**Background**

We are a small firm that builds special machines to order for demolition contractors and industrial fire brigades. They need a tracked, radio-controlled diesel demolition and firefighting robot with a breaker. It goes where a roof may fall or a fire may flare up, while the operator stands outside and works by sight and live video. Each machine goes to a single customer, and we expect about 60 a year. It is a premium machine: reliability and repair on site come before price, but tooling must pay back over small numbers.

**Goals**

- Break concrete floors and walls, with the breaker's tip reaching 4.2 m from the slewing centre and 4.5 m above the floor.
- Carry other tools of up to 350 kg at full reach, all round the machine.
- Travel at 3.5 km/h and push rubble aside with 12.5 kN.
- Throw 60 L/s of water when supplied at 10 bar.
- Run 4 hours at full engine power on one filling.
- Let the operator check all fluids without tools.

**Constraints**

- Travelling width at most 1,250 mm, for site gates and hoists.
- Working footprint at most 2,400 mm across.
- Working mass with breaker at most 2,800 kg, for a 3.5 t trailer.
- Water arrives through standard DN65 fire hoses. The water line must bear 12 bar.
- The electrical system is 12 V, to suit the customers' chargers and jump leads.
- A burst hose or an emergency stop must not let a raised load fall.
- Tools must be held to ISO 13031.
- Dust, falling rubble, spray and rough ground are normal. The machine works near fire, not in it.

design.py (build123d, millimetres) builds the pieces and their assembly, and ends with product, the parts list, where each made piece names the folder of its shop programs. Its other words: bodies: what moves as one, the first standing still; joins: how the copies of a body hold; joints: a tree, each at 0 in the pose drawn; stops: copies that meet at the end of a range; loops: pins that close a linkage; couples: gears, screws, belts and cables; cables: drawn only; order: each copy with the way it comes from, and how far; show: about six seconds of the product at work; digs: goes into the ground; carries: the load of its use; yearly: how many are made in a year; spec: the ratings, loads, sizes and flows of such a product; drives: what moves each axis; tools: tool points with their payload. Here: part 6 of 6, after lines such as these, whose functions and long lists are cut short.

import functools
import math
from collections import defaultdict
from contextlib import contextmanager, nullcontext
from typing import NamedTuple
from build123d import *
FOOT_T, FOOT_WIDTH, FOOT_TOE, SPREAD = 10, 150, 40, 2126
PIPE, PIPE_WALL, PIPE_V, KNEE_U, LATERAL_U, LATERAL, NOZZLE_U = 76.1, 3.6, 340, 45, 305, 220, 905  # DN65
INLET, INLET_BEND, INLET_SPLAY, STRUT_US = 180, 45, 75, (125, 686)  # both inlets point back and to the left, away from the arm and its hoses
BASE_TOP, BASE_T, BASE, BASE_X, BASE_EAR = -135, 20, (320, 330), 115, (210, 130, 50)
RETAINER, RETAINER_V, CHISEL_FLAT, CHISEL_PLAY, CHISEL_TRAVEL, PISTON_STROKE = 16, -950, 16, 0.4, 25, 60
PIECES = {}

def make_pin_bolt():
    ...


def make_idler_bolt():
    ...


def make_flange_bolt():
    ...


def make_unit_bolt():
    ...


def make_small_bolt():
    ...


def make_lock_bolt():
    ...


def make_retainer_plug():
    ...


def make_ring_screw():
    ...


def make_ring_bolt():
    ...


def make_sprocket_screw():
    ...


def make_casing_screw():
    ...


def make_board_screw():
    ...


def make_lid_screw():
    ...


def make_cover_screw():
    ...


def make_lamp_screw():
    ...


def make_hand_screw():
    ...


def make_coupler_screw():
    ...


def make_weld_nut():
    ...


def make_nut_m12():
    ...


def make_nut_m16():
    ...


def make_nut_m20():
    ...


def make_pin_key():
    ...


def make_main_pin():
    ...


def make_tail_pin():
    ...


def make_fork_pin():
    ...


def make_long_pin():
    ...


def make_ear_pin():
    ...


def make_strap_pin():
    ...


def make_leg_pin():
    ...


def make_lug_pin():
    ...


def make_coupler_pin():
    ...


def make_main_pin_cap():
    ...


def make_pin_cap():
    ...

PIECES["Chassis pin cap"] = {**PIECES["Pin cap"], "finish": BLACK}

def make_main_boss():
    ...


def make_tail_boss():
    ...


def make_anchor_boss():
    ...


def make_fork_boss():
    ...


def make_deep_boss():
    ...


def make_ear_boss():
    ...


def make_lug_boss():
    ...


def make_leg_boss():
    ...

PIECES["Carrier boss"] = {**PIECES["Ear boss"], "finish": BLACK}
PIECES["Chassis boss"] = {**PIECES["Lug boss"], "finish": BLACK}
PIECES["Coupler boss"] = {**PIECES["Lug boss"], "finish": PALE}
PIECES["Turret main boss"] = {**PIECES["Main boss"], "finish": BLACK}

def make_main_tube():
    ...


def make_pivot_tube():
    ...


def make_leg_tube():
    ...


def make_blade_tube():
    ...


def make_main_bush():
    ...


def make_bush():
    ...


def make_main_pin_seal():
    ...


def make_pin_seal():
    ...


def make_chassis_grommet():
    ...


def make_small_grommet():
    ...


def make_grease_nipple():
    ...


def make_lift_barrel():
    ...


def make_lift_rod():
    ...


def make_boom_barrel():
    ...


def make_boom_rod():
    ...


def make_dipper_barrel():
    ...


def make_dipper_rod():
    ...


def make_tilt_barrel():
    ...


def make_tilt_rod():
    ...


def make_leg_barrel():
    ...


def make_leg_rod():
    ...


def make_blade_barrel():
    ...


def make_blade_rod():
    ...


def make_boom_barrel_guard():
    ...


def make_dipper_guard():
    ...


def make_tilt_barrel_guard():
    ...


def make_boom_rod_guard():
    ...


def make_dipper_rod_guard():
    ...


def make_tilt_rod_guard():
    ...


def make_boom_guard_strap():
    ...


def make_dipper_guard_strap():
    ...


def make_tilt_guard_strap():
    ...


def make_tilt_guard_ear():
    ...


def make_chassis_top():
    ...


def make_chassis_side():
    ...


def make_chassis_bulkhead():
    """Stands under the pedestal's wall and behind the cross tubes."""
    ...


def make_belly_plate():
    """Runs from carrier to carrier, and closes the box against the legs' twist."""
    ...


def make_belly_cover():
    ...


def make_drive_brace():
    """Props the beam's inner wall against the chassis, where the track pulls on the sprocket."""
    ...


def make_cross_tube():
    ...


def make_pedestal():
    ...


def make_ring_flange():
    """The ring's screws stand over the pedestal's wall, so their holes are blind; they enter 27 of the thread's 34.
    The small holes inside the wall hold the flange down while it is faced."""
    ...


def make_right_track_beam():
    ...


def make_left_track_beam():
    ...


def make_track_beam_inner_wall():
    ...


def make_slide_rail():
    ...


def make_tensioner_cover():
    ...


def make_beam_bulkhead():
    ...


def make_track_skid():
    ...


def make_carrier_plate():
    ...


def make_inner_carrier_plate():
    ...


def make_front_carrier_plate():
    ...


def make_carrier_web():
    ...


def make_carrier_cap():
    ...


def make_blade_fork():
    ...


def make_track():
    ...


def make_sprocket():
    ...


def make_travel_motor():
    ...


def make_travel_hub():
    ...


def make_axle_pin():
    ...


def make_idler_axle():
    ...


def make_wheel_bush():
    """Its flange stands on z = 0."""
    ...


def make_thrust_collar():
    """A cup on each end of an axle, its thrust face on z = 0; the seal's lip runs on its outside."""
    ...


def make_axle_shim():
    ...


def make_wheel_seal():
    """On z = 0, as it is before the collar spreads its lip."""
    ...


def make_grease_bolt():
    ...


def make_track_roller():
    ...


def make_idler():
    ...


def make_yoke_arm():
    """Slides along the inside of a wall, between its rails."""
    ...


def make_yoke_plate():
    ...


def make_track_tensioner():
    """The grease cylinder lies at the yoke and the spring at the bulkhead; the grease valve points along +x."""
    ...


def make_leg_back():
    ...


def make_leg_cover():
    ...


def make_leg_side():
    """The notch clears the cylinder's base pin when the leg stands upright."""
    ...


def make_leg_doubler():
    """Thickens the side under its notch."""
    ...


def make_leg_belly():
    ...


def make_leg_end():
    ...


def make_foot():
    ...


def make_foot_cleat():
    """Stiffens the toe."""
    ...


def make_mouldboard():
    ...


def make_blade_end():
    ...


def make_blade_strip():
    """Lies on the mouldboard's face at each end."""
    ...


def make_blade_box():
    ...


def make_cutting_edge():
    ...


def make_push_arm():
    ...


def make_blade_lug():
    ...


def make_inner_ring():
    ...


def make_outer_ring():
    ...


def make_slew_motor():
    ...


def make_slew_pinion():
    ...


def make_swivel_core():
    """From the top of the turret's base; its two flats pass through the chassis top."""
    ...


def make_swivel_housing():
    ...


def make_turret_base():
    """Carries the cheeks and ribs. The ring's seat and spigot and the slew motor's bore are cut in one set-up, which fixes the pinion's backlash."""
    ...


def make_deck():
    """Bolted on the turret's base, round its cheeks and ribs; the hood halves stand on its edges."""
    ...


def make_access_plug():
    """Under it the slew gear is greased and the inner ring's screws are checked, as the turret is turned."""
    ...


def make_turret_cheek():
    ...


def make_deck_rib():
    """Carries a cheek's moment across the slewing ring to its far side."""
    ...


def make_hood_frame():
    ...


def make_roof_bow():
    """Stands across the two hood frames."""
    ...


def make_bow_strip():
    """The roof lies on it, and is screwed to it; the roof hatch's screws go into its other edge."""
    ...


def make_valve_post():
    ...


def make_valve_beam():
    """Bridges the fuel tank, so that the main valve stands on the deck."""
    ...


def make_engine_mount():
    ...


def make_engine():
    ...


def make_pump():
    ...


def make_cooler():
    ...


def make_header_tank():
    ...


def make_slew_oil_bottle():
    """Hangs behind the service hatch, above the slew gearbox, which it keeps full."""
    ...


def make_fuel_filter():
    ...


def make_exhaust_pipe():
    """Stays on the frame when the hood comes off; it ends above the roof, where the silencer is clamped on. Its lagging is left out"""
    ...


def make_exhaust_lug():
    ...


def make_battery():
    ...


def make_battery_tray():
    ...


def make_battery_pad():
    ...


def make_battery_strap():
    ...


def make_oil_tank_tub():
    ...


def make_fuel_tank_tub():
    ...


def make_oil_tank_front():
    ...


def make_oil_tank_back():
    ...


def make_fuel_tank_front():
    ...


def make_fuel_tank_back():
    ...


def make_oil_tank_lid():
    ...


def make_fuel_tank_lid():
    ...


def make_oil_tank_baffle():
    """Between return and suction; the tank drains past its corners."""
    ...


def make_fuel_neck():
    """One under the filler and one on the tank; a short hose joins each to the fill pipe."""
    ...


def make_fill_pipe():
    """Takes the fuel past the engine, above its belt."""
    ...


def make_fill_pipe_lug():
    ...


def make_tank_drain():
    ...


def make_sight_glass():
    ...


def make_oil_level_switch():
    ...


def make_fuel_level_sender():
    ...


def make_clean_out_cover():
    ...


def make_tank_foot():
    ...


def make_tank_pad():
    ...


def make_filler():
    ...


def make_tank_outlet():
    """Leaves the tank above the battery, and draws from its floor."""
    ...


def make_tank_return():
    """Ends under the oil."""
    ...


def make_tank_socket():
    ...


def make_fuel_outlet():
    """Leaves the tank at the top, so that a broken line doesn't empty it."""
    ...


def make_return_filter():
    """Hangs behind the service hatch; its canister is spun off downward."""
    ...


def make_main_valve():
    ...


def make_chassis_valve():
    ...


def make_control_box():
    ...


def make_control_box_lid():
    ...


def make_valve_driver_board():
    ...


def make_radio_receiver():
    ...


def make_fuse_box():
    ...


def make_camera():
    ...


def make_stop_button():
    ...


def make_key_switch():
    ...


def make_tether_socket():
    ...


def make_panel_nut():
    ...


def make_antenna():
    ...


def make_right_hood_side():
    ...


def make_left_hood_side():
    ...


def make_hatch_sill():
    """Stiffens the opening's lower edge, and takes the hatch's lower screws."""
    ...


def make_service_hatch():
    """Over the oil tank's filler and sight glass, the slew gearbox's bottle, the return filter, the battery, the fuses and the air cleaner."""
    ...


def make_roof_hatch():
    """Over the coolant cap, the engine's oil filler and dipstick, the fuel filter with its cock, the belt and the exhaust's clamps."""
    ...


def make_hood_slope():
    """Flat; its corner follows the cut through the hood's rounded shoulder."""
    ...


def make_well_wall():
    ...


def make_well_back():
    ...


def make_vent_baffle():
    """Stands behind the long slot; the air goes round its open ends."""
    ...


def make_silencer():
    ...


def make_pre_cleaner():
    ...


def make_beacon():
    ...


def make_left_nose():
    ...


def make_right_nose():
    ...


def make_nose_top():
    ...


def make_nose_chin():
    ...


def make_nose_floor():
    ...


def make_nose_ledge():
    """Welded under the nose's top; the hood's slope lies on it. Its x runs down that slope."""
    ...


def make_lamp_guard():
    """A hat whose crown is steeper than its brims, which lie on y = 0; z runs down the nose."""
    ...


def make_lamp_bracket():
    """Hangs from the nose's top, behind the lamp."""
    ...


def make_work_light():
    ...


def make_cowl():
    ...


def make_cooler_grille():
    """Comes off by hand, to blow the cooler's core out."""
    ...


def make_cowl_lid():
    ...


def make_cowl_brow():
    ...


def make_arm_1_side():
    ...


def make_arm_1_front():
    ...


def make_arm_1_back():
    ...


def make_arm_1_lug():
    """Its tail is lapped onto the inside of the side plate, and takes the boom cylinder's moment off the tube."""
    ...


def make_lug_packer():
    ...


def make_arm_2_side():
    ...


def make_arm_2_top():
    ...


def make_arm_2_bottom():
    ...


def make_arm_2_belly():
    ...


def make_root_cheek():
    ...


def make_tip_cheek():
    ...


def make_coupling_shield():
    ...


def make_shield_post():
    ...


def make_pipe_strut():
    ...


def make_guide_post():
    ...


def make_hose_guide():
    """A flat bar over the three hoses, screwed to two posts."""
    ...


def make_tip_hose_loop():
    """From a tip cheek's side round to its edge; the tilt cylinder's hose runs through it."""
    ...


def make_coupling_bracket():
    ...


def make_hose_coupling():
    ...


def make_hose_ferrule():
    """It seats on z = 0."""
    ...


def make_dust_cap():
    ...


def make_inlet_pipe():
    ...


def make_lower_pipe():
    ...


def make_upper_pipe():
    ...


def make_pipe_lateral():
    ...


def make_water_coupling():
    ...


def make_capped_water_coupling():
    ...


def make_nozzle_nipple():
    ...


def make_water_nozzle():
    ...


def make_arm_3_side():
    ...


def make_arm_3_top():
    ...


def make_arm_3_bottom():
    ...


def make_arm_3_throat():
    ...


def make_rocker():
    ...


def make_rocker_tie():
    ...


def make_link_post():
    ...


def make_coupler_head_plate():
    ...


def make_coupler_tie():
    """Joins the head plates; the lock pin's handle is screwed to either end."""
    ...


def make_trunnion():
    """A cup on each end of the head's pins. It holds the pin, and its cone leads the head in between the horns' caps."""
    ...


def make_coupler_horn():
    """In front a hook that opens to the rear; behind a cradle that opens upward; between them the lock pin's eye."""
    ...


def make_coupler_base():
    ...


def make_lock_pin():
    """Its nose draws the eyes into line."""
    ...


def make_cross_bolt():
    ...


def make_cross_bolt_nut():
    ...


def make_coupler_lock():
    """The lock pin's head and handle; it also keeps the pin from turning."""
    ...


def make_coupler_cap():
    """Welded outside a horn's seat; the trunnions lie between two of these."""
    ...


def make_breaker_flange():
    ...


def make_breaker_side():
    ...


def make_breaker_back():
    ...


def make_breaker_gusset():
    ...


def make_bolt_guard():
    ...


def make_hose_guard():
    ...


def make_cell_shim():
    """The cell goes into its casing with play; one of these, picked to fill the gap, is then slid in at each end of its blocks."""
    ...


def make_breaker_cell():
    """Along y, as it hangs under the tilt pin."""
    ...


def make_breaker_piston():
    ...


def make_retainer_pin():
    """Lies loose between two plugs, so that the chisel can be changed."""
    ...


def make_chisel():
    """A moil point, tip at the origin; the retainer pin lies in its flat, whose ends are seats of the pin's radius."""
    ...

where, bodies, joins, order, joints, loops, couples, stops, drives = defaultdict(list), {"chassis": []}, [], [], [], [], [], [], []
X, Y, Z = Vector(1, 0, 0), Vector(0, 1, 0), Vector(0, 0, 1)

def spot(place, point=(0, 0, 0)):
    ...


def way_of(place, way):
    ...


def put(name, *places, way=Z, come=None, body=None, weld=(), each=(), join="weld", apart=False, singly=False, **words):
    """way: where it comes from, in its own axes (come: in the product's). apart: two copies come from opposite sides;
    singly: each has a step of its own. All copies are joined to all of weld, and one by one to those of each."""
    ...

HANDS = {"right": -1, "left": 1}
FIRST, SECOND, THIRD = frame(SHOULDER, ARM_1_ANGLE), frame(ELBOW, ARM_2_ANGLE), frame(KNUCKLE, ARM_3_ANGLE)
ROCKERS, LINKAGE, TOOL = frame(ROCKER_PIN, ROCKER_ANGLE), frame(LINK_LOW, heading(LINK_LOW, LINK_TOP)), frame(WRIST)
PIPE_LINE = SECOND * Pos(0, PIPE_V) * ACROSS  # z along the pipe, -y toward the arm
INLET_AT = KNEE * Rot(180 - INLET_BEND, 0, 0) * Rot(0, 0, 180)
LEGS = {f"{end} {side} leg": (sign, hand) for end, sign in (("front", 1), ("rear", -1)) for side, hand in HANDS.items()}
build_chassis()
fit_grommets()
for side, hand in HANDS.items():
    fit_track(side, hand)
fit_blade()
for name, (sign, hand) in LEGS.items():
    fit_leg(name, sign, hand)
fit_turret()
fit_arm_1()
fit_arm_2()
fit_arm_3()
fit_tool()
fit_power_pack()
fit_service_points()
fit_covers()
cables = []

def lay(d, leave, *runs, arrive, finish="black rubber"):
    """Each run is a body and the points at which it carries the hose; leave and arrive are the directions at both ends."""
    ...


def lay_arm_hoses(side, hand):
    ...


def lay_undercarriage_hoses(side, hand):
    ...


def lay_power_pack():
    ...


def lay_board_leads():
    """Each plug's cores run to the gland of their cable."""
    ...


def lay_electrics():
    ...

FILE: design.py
def hang_dust_cap(top, drop):
    """The breaker hoses' caps hang on their cords while the breaker is coupled."""
    cap = Vector(top) - Z * drop
    put("Dust cap", Pos(cap), body="tool", way=-Z)  # it swings on its cord, which is tied round the hose, though it is listed with the tool
    lay(5, -Z, ("tool", top, cap), arrive=-Z, finish="red plastic")


for side, hand in enumerate(HANDS.values()):
    lay_arm_hoses(side, hand)
    lay_undercarriage_hoses(side, hand)
lay_power_pack()
lay_board_leads()
lay_electrics()
hang_dust_cap((1480, 150, 1394), 255)
hang_dust_cap((1815, 68, 1370), 105)


if __name__ == "__main__":
    assembly = Compound(children=[
        *[at * make_chassis_top() for at in where["Chassis top"]],  # Chassis top
        *[at * make_chassis_side() for at in where["Chassis side"]],  # Chassis side
        *[at * make_chassis_bulkhead() for at in where["Chassis bulkhead"]],  # Chassis bulkhead
        *[at * make_belly_plate() for at in where["Belly plate"]],  # Belly plate
        *[at * make_pedestal() for at in where["Pedestal"]],  # Pedestal
        *[at * make_ring_flange() for at in where["Ring flange"]],  # Ring flange
        *[at * make_cross_tube() for at in where["Cross tube"]],  # Cross tube
        *[at * make_drive_brace() for at in where["Drive brace"]],  # Drive brace
        *[at * make_track_beam_inner_wall() for at in where["Track beam inner wall"]],  # Track beam inner wall
        *[at * make_slide_rail() for at in where["Slide rail"]],  # Slide rail
        *[at * make_beam_bulkhead() for at in where["Beam bulkhead"]],  # Beam bulkhead
        *[at * make_right_track_beam() for at in where["Right track beam"]],  # Right track beam
        *[at * make_track_skid() for at in where["Track skid"]],  # Track skid
        *[at * make_left_track_beam() for at in where["Left track beam"]],  # Left track beam
        *[at * make_inner_carrier_plate() for at in where["Inner carrier plate"]],  # Inner carrier plate
        *[at * make_carrier_web() for at in where["Carrier web"]],  # Carrier web
        *[at * make_lug_boss() for at in where["Chassis boss"]],  # Chassis boss
        *[at * make_front_carrier_plate() for at in where["Front carrier plate"]],  # Front carrier plate
        *[at * make_carrier_cap() for at in where["Carrier cap"]],  # Carrier cap
        *[at * make_ear_boss() for at in where["Carrier boss"]],  # Carrier boss
        *[at * make_blade_fork() for at in where["Blade fork"]],  # Blade fork
        *[at * make_carrier_plate() for at in where["Carrier plate"]],  # Carrier plate
        *[at * make_chassis_grommet() for at in where["Chassis grommet"]],  # Chassis grommet
        *[at * make_small_grommet() for at in where["Small grommet"]],  # Small grommet
        *[at * make_yoke_plate() for at in where["Yoke plate"]],  # Yoke plate
        *[at * make_yoke_arm() for at in where["Yoke arm"]],  # Yoke arm
        *[at * make_track_tensioner() for at in where["Track tensioner"]],  # Track tensioner
        *[at * make_nut_m20() for at in where["Nut M20, thread lock"]],  # Nut M20, thread lock
        *[at * make_tensioner_cover() for at in where["Tensioner cover"]],  # Tensioner cover
        *[at * make_cover_screw() for at in where["Cover screw, thread lock"]],  # Cover screw, thread lock
        *[at * make_idler() for at in where["Idler"]],  # Idler
        *[at * make_bush() for at in where["Bush"]],  # Bush
        *[at * make_pin_seal() for at in where["Pin seal"]],  # Pin seal
        *[at * make_idler_axle() for at in where["Idler axle"]],  # Idler axle
        *[at * make_wheel_bush() for at in where["Wheel bush"]],  # Wheel bush
        *[at * make_thrust_collar() for at in where["Thrust collar"]],  # Thrust collar
        *[at * make_axle_shim() for at in where["Axle shim"]],  # Axle shim
        *[at * make_wheel_seal() for at in where["Wheel seal"]],  # Wheel seal
        *[at * make_grease_bolt() for at in where["Grease bolt, thread lock"]],  # Grease bolt, thread lock
        *[at * make_idler_bolt() for at in where["Idler bolt, thread lock"]],  # Idler bolt, thread lock
        *[at * make_track_roller() for at in where["Track roller"]],  # Track roller
        *[at * make_axle_pin() for at in where["Axle pin"]],  # Axle pin
        *[at * make_pin_bolt() for at in where["Pin bolt, thread lock"]],  # Pin bolt, thread lock
        *[at * make_travel_motor() for at in where["Travel motor"]],  # Travel motor
        *[at * make_travel_hub() for at in where["Travel hub"]],  # Travel hub
        *[at * make_unit_bolt() for at in where["Unit bolt, thread lock"]],  # Unit bolt, thread lock
        *[at * make_sprocket() for at in where["Sprocket"]],  # Sprocket
        *[at * make_sprocket_screw() for at in where["Sprocket screw, thread lock"]],  # Sprocket screw, thread lock
        *[at * make_track() for at in where["Track"]],  # Track
        *[at * make_blade_barrel() for at in where["Blade barrel"]],  # Blade barrel
        *[at * make_blade_rod() for at in where["Blade rod"]],  # Blade rod
        *[at * make_grease_nipple() for at in where["Grease nipple"]],  # Grease nipple
        *[at * make_lug_pin() for at in where["Lug pin"]],  # Lug pin
        *[at * make_pin_key() for at in where["Pin key"]],  # Pin key
        *[at * make_pin_cap() for at in where["Chassis pin cap"]],  # Chassis pin cap
        *[at * make_mouldboard() for at in where["Mouldboard"]],  # Mouldboard
        *[at * make_blade_box() for at in where["Blade box"]],  # Blade box
        *[at * make_blade_end() for at in where["Blade end"]],  # Blade end
        *[at * make_blade_strip() for at in where["Blade strip"]],  # Blade strip
        *[at * make_cutting_edge() for at in where["Cutting edge"]],  # Cutting edge
        *[at * make_blade_lug() for at in where["Blade lug"]],  # Blade lug
        *[at * make_push_arm() for at in where["Push arm"]],  # Push arm
        *[at * make_blade_tube() for at in where["Blade tube"]],  # Blade tube
        *[at * make_leg_barrel() for at in where["Leg barrel"]],  # Leg barrel
        *[at * make_leg_rod() for at in where["Leg rod"]],  # Leg rod
        *[at * make_ear_pin() for at in where["Ear pin"]],  # Ear pin
        *[at * make_leg_tube() for at in where["Leg tube"]],  # Leg tube
        *[at * make_leg_side() for at in where["Leg side"]],  # Leg side
        *[at * make_leg_doubler() for at in where["Leg doubler"]],  # Leg doubler
        *[at * make_leg_boss() for at in where["Leg boss"]],  # Leg boss
        *[at * make_leg_belly() for at in where["Leg belly"]],  # Leg belly
        *[at * make_leg_back() for at in where["Leg back"]],  # Leg back
        *[at * make_leg_cover() for at in where["Leg cover"]],  # Leg cover
        *[at * make_leg_end() for at in where["Leg end"]],  # Leg end
        *[at * make_foot() for at in where["Foot"]],  # Foot
        *[at * make_foot_cleat() for at in where["Foot cleat"]],  # Foot cleat
        *[at * make_leg_pin() for at in where["Leg pin"]],  # Leg pin
        *[at * make_chassis_valve() for at in where["Chassis valve"]],  # Chassis valve
        *[at * make_inner_ring() for at in where["Slewing ring, inner"]],  # Slewing ring, inner
        *[at * make_outer_ring() for at in where["Slewing ring, outer"]],  # Slewing ring, outer
        *[at * make_ring_screw() for at in where["Ring screw, thread lock"]],  # Ring screw, thread lock
        *[at * make_turret_base() for at in where["Turret base"]],  # Turret base
        *[at * make_turret_cheek() for at in where["Turret cheek"]],  # Turret cheek
        *[at * make_main_boss() for at in where["Turret main boss"]],  # Turret main boss
        *[at * make_anchor_boss() for at in where["Anchor boss"]],  # Anchor boss
        *[at * make_deck_rib() for at in where["Deck rib"]],  # Deck rib
        *[at * make_ring_bolt() for at in where["Ring bolt, thread lock"]],  # Ring bolt, thread lock
        *[at * make_swivel_housing() for at in where["Swivel housing"]],  # Swivel housing
        *[at * make_swivel_core() for at in where["Swivel core"]],  # Swivel core
        *[at * make_slew_motor() for at in where["Slew motor"]],  # Slew motor
        *[at * make_slew_pinion() for at in where["Slew pinion"]],  # Slew pinion
        *[at * make_deck() for at in where["Deck"]],  # Deck
        *[at * make_battery_tray() for at in where["Battery tray"]],  # Battery tray
        *[at * make_valve_post() for at in where["Valve post"]],  # Valve post
        *[at * make_valve_beam() for at in where["Valve beam"]],  # Valve beam
        *[at * make_hood_frame() for at in where["Hood frame"]],  # Hood frame
        *[at * make_roof_bow() for at in where["Roof bow"]],  # Roof bow
        *[at * make_bow_strip() for at in where["Bow strip"]],  # Bow strip
        *[at * make_access_plug() for at in where["Access plug"]],  # Access plug
        *[at * make_belly_cover() for at in where["Belly cover"]],  # Belly cover
        *[at * make_small_bolt() for at in where["Small bolt, thread lock"]],  # Small bolt, thread lock
        *[at * make_main_tube() for at in where["Main tube"]],  # Main tube
        *[at * make_arm_1_side() for at in where["Arm 1 side"]],  # Arm 1 side
        *[at * make_lug_packer() for at in where["Lug packer"]],  # Lug packer
        *[at * make_arm_1_lug() for at in where["Arm 1 lug"]],  # Arm 1 lug
        *[at * make_lug_boss() for at in where["Lug boss"]],  # Lug boss
        *[at * make_arm_1_front() for at in where["Arm 1 front"]],  # Arm 1 front
        *[at * make_arm_1_back() for at in where["Arm 1 back"]],  # Arm 1 back
        *[at * make_tail_boss() for at in where["Tail boss"]],  # Tail boss
        *[at * make_main_bush() for at in where["Main bush"]],  # Main bush
        *[at * make_main_pin_seal() for at in where["Main pin seal"]],  # Main pin seal
        *[at * make_main_pin() for at in where["Main pin"]],  # Main pin
        *[at * make_main_pin_cap() for at in where["Main pin cap"]],  # Main pin cap
        *[at * make_lift_barrel() for at in where["Lift barrel"]],  # Lift barrel
        *[at * make_lift_rod() for at in where["Lift rod"]],  # Lift rod
        *[at * make_tail_pin() for at in where["Tail pin"]],  # Tail pin
        *[at * make_arm_2_top() for at in where["Arm 2 top"]],  # Arm 2 top
        *[at * make_arm_2_side() for at in where["Arm 2 side"]],  # Arm 2 side
        *[at * make_arm_2_bottom() for at in where["Arm 2 bottom"]],  # Arm 2 bottom
        *[at * make_arm_2_belly() for at in where["Arm 2 belly"]],  # Arm 2 belly
        *[at * make_root_cheek() for at in where["Root cheek"]],  # Root cheek
        *[at * make_main_boss() for at in where["Main boss"]],  # Main boss
        *[at * make_tip_cheek() for at in where["Tip cheek"]],  # Tip cheek
        *[at * make_tip_hose_loop() for at in where["Tip hose loop"]],  # Tip hose loop
        *[at * make_ear_boss() for at in where["Ear boss"]],  # Ear boss
        *[at * make_hose_guide() for at in where["Hose guide"]],  # Hose guide
        *[at * make_guide_post() for at in where["Guide post"]],  # Guide post
        *[at * make_hose_ferrule() for at in where["Hose ferrule"]],  # Hose ferrule
        *[at * make_coupling_bracket() for at in where["Coupling bracket"]],  # Coupling bracket
        *[at * make_shield_post() for at in where["Shield post"]],  # Shield post
        *[at * make_coupling_shield() for at in where["Coupling shield"]],  # Coupling shield
        *[at * make_pipe_strut() for at in where["Pipe strut"]],  # Pipe strut
        *[at * make_pipe_lateral() for at in where["Pipe lateral"]],  # Pipe lateral
        *[at * make_lower_pipe() for at in where["Lower pipe"]],  # Lower pipe
        *[at * make_inlet_pipe() for at in where["Inlet pipe"]],  # Inlet pipe
        *[at * make_upper_pipe() for at in where["Upper pipe"]],  # Upper pipe
        *[at * make_nozzle_nipple() for at in where["Nozzle nipple"]],  # Nozzle nipple
        *[at * make_water_coupling() for at in where["Water coupling"]],  # Water coupling
        *[at * make_capped_water_coupling() for at in where["Capped water coupling"]],  # Capped water coupling
        *[at * make_water_nozzle() for at in where["Water nozzle"]],  # Water nozzle
        *[at * make_hose_coupling() for at in where["Hose coupling"]],  # Hose coupling
        *[at * make_boom_barrel() for at in where["Boom barrel"]],  # Boom barrel
        *[at * make_boom_rod() for at in where["Boom rod"]],  # Boom rod
        *[at * make_boom_barrel_guard() for at in where["Boom barrel guard"]],  # Boom barrel guard
        *[at * make_boom_rod_guard() for at in where["Boom rod guard"]],  # Boom rod guard
        *[at * make_boom_guard_strap() for at in where["Boom guard strap"]],  # Boom guard strap
        *[at * make_pin_cap() for at in where["Pin cap"]],  # Pin cap
        *[at * make_strap_pin() for at in where["Strap pin"]],  # Strap pin
        *[at * make_arm_3_top() for at in where["Arm 3 top"]],  # Arm 3 top
        *[at * make_arm_3_side() for at in where["Arm 3 side"]],  # Arm 3 side
        *[at * make_pivot_tube() for at in where["Pivot tube"]],  # Pivot tube
        *[at * make_arm_3_bottom() for at in where["Arm 3 bottom"]],  # Arm 3 bottom
        *[at * make_arm_3_throat() for at in where["Arm 3 throat"]],  # Arm 3 throat
        *[at * make_dipper_barrel() for at in where["Dipper barrel"]],  # Dipper barrel
        *[at * make_dipper_rod() for at in where["Dipper rod"]],  # Dipper rod
        *[at * make_dipper_guard() for at in where["Dipper guard"]],  # Dipper guard
        *[at * make_dipper_rod_guard() for at in where["Dipper rod guard"]],  # Dipper rod guard
        *[at * make_dipper_guard_strap() for at in where["Dipper guard strap"]],  # Dipper guard strap
        *[at * make_rocker_tie() for at in where["Rocker tie"]],  # Rocker tie
        *[at * make_rocker() for at in where["Rocker"]],  # Rocker
        *[at * make_deep_boss() for at in where["Deep boss"]],  # Deep boss
        *[at * make_fork_boss() for at in where["Fork boss"]],  # Fork boss
        *[at * make_fork_pin() for at in where["Fork pin"]],  # Fork pin
        *[at * make_tilt_barrel() for at in where["Tilt barrel"]],  # Tilt barrel
        *[at * make_tilt_rod() for at in where["Tilt rod"]],  # Tilt rod
        *[at * make_tilt_barrel_guard() for at in where["Tilt barrel guard"]],  # Tilt barrel guard
        *[at * make_tilt_guard_ear() for at in where["Tilt guard ear"]],  # Tilt guard ear
        *[at * make_tilt_rod_guard() for at in where["Tilt rod guard"]],  # Tilt rod guard
        *[at * make_tilt_guard_strap() for at in where["Tilt guard strap"]],  # Tilt guard strap
        *[at * make_long_pin() for at in where["Long pin"]],  # Long pin
        *[at * make_link_post() for at in where["Link post"]],  # Link post
        *[at * make_coupler_tie() for at in where["Coupler tie"]],  # Coupler tie
        *[at * make_coupler_head_plate() for at in where["Coupler head plate"]],  # Coupler head plate
        *[at * make_lug_boss() for at in where["Coupler boss"]],  # Coupler boss
        *[at * make_coupler_pin() for at in where["Coupler pin"]],  # Coupler pin
        *[at * make_trunnion() for at in where["Trunnion"]],  # Trunnion
        *[at * make_coupler_screw() for at in where["Coupler screw, thread lock"]],  # Coupler screw, thread lock

        *[at * make_breaker_flange() for at in where["Breaker flange"]],  # Breaker flange
        *[at * make_breaker_side() for at in where["Breaker side"]],  # Breaker side
        *[at * make_breaker_back() for at in where["Breaker back"]],  # Breaker back
        *[at * make_hose_guard() for at in where["Hose guard"]],  # Hose guard
        *[at * make_breaker_gusset() for at in where["Breaker gusset"]],  # Breaker gusset
        *[at * make_bolt_guard() for at in where["Bolt guard"]],  # Bolt guard
        *[at * make_breaker_cell() for at in where["Breaker cell"]],  # Breaker cell
        *[at * make_breaker_piston() for at in where["Breaker piston"]],  # Breaker piston
        *[at * make_cell_shim() for at in where["Cell shim"]],  # Cell shim
        *[at * make_casing_screw() for at in where["Casing screw"]],  # Casing screw
        *[at * make_chisel() for at in where["Chisel"]],  # Chisel
        *[at * make_retainer_pin() for at in where["Retainer pin"]],  # Retainer pin
        *[at * make_retainer_plug() for at in where["Retainer plug, thread lock"]],  # Retainer plug, thread lock
        *[at * make_coupler_base() for at in where["Coupler base"]],  # Coupler base
        *[at * make_coupler_horn() for at in where["Coupler horn"]],  # Coupler horn
        *[at * make_coupler_cap() for at in where["Coupler cap"]],  # Coupler cap
        *[at * make_flange_bolt() for at in where["Flange bolt"]],  # Flange bolt
        *[at * make_nut_m16() for at in where["Nut M16, thread lock"]],  # Nut M16, thread lock
        *[at * make_coupler_lock() for at in where["Coupler lock"]],  # Coupler lock
        *[at * make_lock_pin() for at in where["Lock pin"]],  # Lock pin
        *[at * make_cross_bolt() for at in where["Cross bolt"]],  # Cross bolt
        *[at * make_cross_bolt_nut() for at in where["Cross bolt nut"]],  # Cross bolt nut
        *[at * make_lock_bolt() for at in where["Lock bolt"]],  # Lock bolt
        *[at * make_engine_mount() for at in where["Engine mount"]],  # Engine mount
        *[at * make_engine() for at in where["Engine"]],  # Engine
        *[at * make_pump() for at in where["Pump"]],  # Pump
        *[at * make_nut_m12() for at in where["Nut M12, thread lock"]],  # Nut M12, thread lock
        *[at * make_cooler() for at in where["Cooler"]],  # Cooler
        *[at * make_oil_tank_tub() for at in where["Oil tank tub"]],  # Oil tank tub
        *[at * make_oil_tank_baffle() for at in where["Oil tank baffle"]],  # Oil tank baffle
        *[at * make_oil_tank_lid() for at in where["Oil tank lid"]],  # Oil tank lid
        *[at * make_oil_tank_front() for at in where["Oil tank front"]],  # Oil tank front
        *[at * make_oil_tank_back() for at in where["Oil tank back"]],  # Oil tank back
        *[at * make_tank_outlet() for at in where["Tank outlet"]],  # Tank outlet
        *[at * make_tank_socket() for at in where["Tank socket"]],  # Tank socket
        *[at * make_tank_foot() for at in where["Tank foot"]],  # Tank foot
        *[at * make_tank_drain() for at in where["Tank drain"]],  # Tank drain
        *[at * make_tank_pad() for at in where["Tank pad"]],  # Tank pad
        *[at * make_filler() for at in where["Filler"]],  # Filler
        *[at * make_clean_out_cover() for at in where["Clean-out cover"]],  # Clean-out cover
        *[at * make_sight_glass() for at in where["Sight glass"]],  # Sight glass
        *[at * make_oil_level_switch() for at in where["Oil level switch"]],  # Oil level switch
        *[at * make_fuel_tank_tub() for at in where["Fuel tank tub"]],  # Fuel tank tub
        *[at * make_fuel_tank_lid() for at in where["Fuel tank lid"]],  # Fuel tank lid
        *[at * make_fuel_tank_front() for at in where["Fuel tank front"]],  # Fuel tank front
        *[at * make_fuel_tank_back() for at in where["Fuel tank back"]],  # Fuel tank back
        *[at * make_fuel_neck() for at in where["Fuel neck"]],  # Fuel neck
        *[at * make_fuel_level_sender() for at in where["Fuel level sender"]],  # Fuel level sender
        *[at * make_battery() for at in where["Battery"]],  # Battery
        *[at * make_battery_strap() for at in where["Battery strap"]],  # Battery strap
        *[at * make_battery_pad() for at in where["Battery pad"]],  # Battery pad
        *[at * make_fuse_box() for at in where["Fuse box"]],  # Fuse box
        *[at * make_return_filter() for at in where["Return filter"]],  # Return filter
        *[at * make_slew_oil_bottle() for at in where["Slew oil bottle"]],  # Slew oil bottle
        *[at * make_tank_return() for at in where["Tank return"]],  # Tank return
        *[at * make_fuel_outlet() for at in where["Fuel outlet"]],  # Fuel outlet
        *[at * make_fill_pipe() for at in where["Fill pipe"]],  # Fill pipe
        *[at * make_fill_pipe_lug() for at in where["Fill pipe lug"]],  # Fill pipe lug
        *[at * make_header_tank() for at in where["Header tank"]],  # Header tank
        *[at * make_fuel_filter() for at in where["Fuel filter"]],  # Fuel filter
        *[at * make_exhaust_pipe() for at in where["Exhaust pipe"]],  # Exhaust pipe
        *[at * make_exhaust_lug() for at in where["Exhaust lug"]],  # Exhaust lug
        *[at * make_main_valve() for at in where["Main valve"]],  # Main valve
        *[at * make_control_box() for at in where["Control box"]],  # Control box
        *[at * make_valve_driver_board() for at in where["Valve driver board"]],  # Valve driver board
        *[at * make_board_screw() for at in where["Board screw, thread lock"]],  # Board screw, thread lock
        *[at * make_control_box_lid() for at in where["Control box lid"]],  # Control box lid
        *[at * make_lid_screw() for at in where["Lid screw, thread lock"]],  # Lid screw, thread lock
        *[at * make_right_nose() for at in where["Right nose"]],  # Right nose
        *[at * make_nose_top() for at in where["Nose top"]],  # Nose top
        *[at * make_nose_ledge() for at in where["Nose ledge"]],  # Nose ledge
        *[at * make_lamp_bracket() for at in where["Lamp bracket"]],  # Lamp bracket
        *[at * make_weld_nut() for at in where["Weld nut"]],  # Weld nut
        *[at * make_nose_chin() for at in where["Nose chin"]],  # Nose chin
        *[at * make_nose_floor() for at in where["Nose floor"]],  # Nose floor
        *[at * make_work_light() for at in where["Work light"]],  # Work light
        *[at * make_lamp_screw() for at in where["Lamp screw, thread lock"]],  # Lamp screw, thread lock
        *[at * make_lamp_guard() for at in where["Lamp guard"]],  # Lamp guard
        *[at * make_radio_receiver() for at in where["Radio receiver"]],  # Radio receiver
        *[at * make_left_nose() for at in where["Left nose"]],  # Left nose
        *[at * make_camera() for at in where["Camera"]],  # Camera
        *[at * make_cowl() for at in where["Cowl"]],  # Cowl
        *[at * make_cowl_lid() for at in where["Cowl lid"]],  # Cowl lid
        *[at * make_cowl_brow() for at in where["Cowl brow"]],  # Cowl brow
        *[at * make_stop_button() for at in where["Stop button"]],  # Stop button
        *[at * make_panel_nut() for at in where["Panel nut"]],  # Panel nut
        *[at * make_antenna() for at in where["Antenna"]],  # Antenna
        *[at * make_right_hood_side() for at in where["Right hood side"]],  # Right hood side
        *[at * make_hood_slope() for at in where["Hood slope"]],  # Hood slope
        *[at * make_well_wall() for at in where["Well wall"]],  # Well wall
        *[at * make_well_back() for at in where["Well back"]],  # Well back
        *[at * make_vent_baffle() for at in where["Vent baffle"]],  # Vent baffle
        *[at * make_tether_socket() for at in where["Tether socket"]],  # Tether socket
        *[at * make_key_switch() for at in where["Key switch"]],  # Key switch
        *[at * make_silencer() for at in where["Silencer"]],  # Silencer
        *[at * make_left_hood_side() for at in where["Left hood side"]],  # Left hood side
        *[at * make_hatch_sill() for at in where["Hatch sill"]],  # Hatch sill
        *[at * make_pre_cleaner() for at in where["Pre-cleaner"]],  # Pre-cleaner
        *[at * make_beacon() for at in where["Beacon"]],  # Beacon
        *[at * make_service_hatch() for at in where["Service hatch"]],  # Service hatch
        *[at * make_roof_hatch() for at in where["Roof hatch"]],  # Roof hatch
        *[at * make_cooler_grille() for at in where["Cooler grille"]],  # Cooler grille
        *[at * make_hand_screw() for at in where["Hand screw"]],  # Hand screw
        *[at * make_dust_cap() for at in where["Dust cap"]],  # Dust cap
    ])

WATER_IN, WATER_OUT = spot(INLET_AT, (0, 0, INLET + 35)), spot(PIPE_LINE, (0, 0, NOZZLE_U + 215))
BLOWS = [{"move": {"piston": stroke}, "seconds": 0.1} for _ in range(4) for stroke in (PISTON_STROKE, 0)]

product = {
    "name": "Remote-controlled tracked demolition robot with hydraulic breaker",
    "yearly": 60,
    "pieces": {name: PIECES[name] for name in where},
    "bodies": bodies,
    "joins": joins,
    "joints": joints,
    "loops": loops,
    "couples": couples,
    "stops": stops,
    "drives": drives,
    "tools": [{"on": "Coupler base-1", "at": spot(TOOL, (BASE_X, BASE_TOP - BASE_T, 0)), "payload_kg": 350}],  # the heaviest tool; it hangs here in place of the breaker, not on top of it
    "cables": cables,
    "order": order,
    "digs": ["Chisel-1"],
    "carries": [{"on": ["Coupler base-1"], "newtons": 1500}],  # the heaviest tool of 350 kg, less the breaker
    "show": [
        {"move": {**{leg: 60 for leg in LEGS}, "arm 2": 15}, "seconds": 0.8},
        {"move": {"right track": 180, "left track": 180}, "seconds": 0.6},
        {"move": {**{leg: 0 for leg in LEGS}, "blade": -25}, "seconds": 0.8},
        {"light": True, "move": {"slew": -35, "arm 1": -25, "arm 2": 35, "arm 3": 25, "tool": 50}, "seconds": 1.2},
        {"move": {"slew": 20, "arm 1": -36, "arm 2": 17, "arm 3": 20, "tool": 0}, "seconds": 1.2},
        *BLOWS,
        {"move": {"slew": 0, "arm 1": 0, "arm 2": 0, "arm 3": 0, "tool": 0, "blade": 0}, "seconds": 1},
    ],
    "spec": {
        "grams": 2548000, "size": [None, SPREAD, None], "volts": 12,
        "flows": [{"of": "water", "bar": 10, "in": WATER_IN, "out": WATER_OUT, "bore": 46}],
        "loads": [{"in": "Upper pipe-1", "bar": 12}, {"on": "Water nozzle-1", "newtons": 3600, "way": way_of(SECOND, -X), "at": WATER_OUT},
                  {"on": "Mouldboard-1", "newtons": 12500, "way": [-1, 0, 0]}],
    },
}
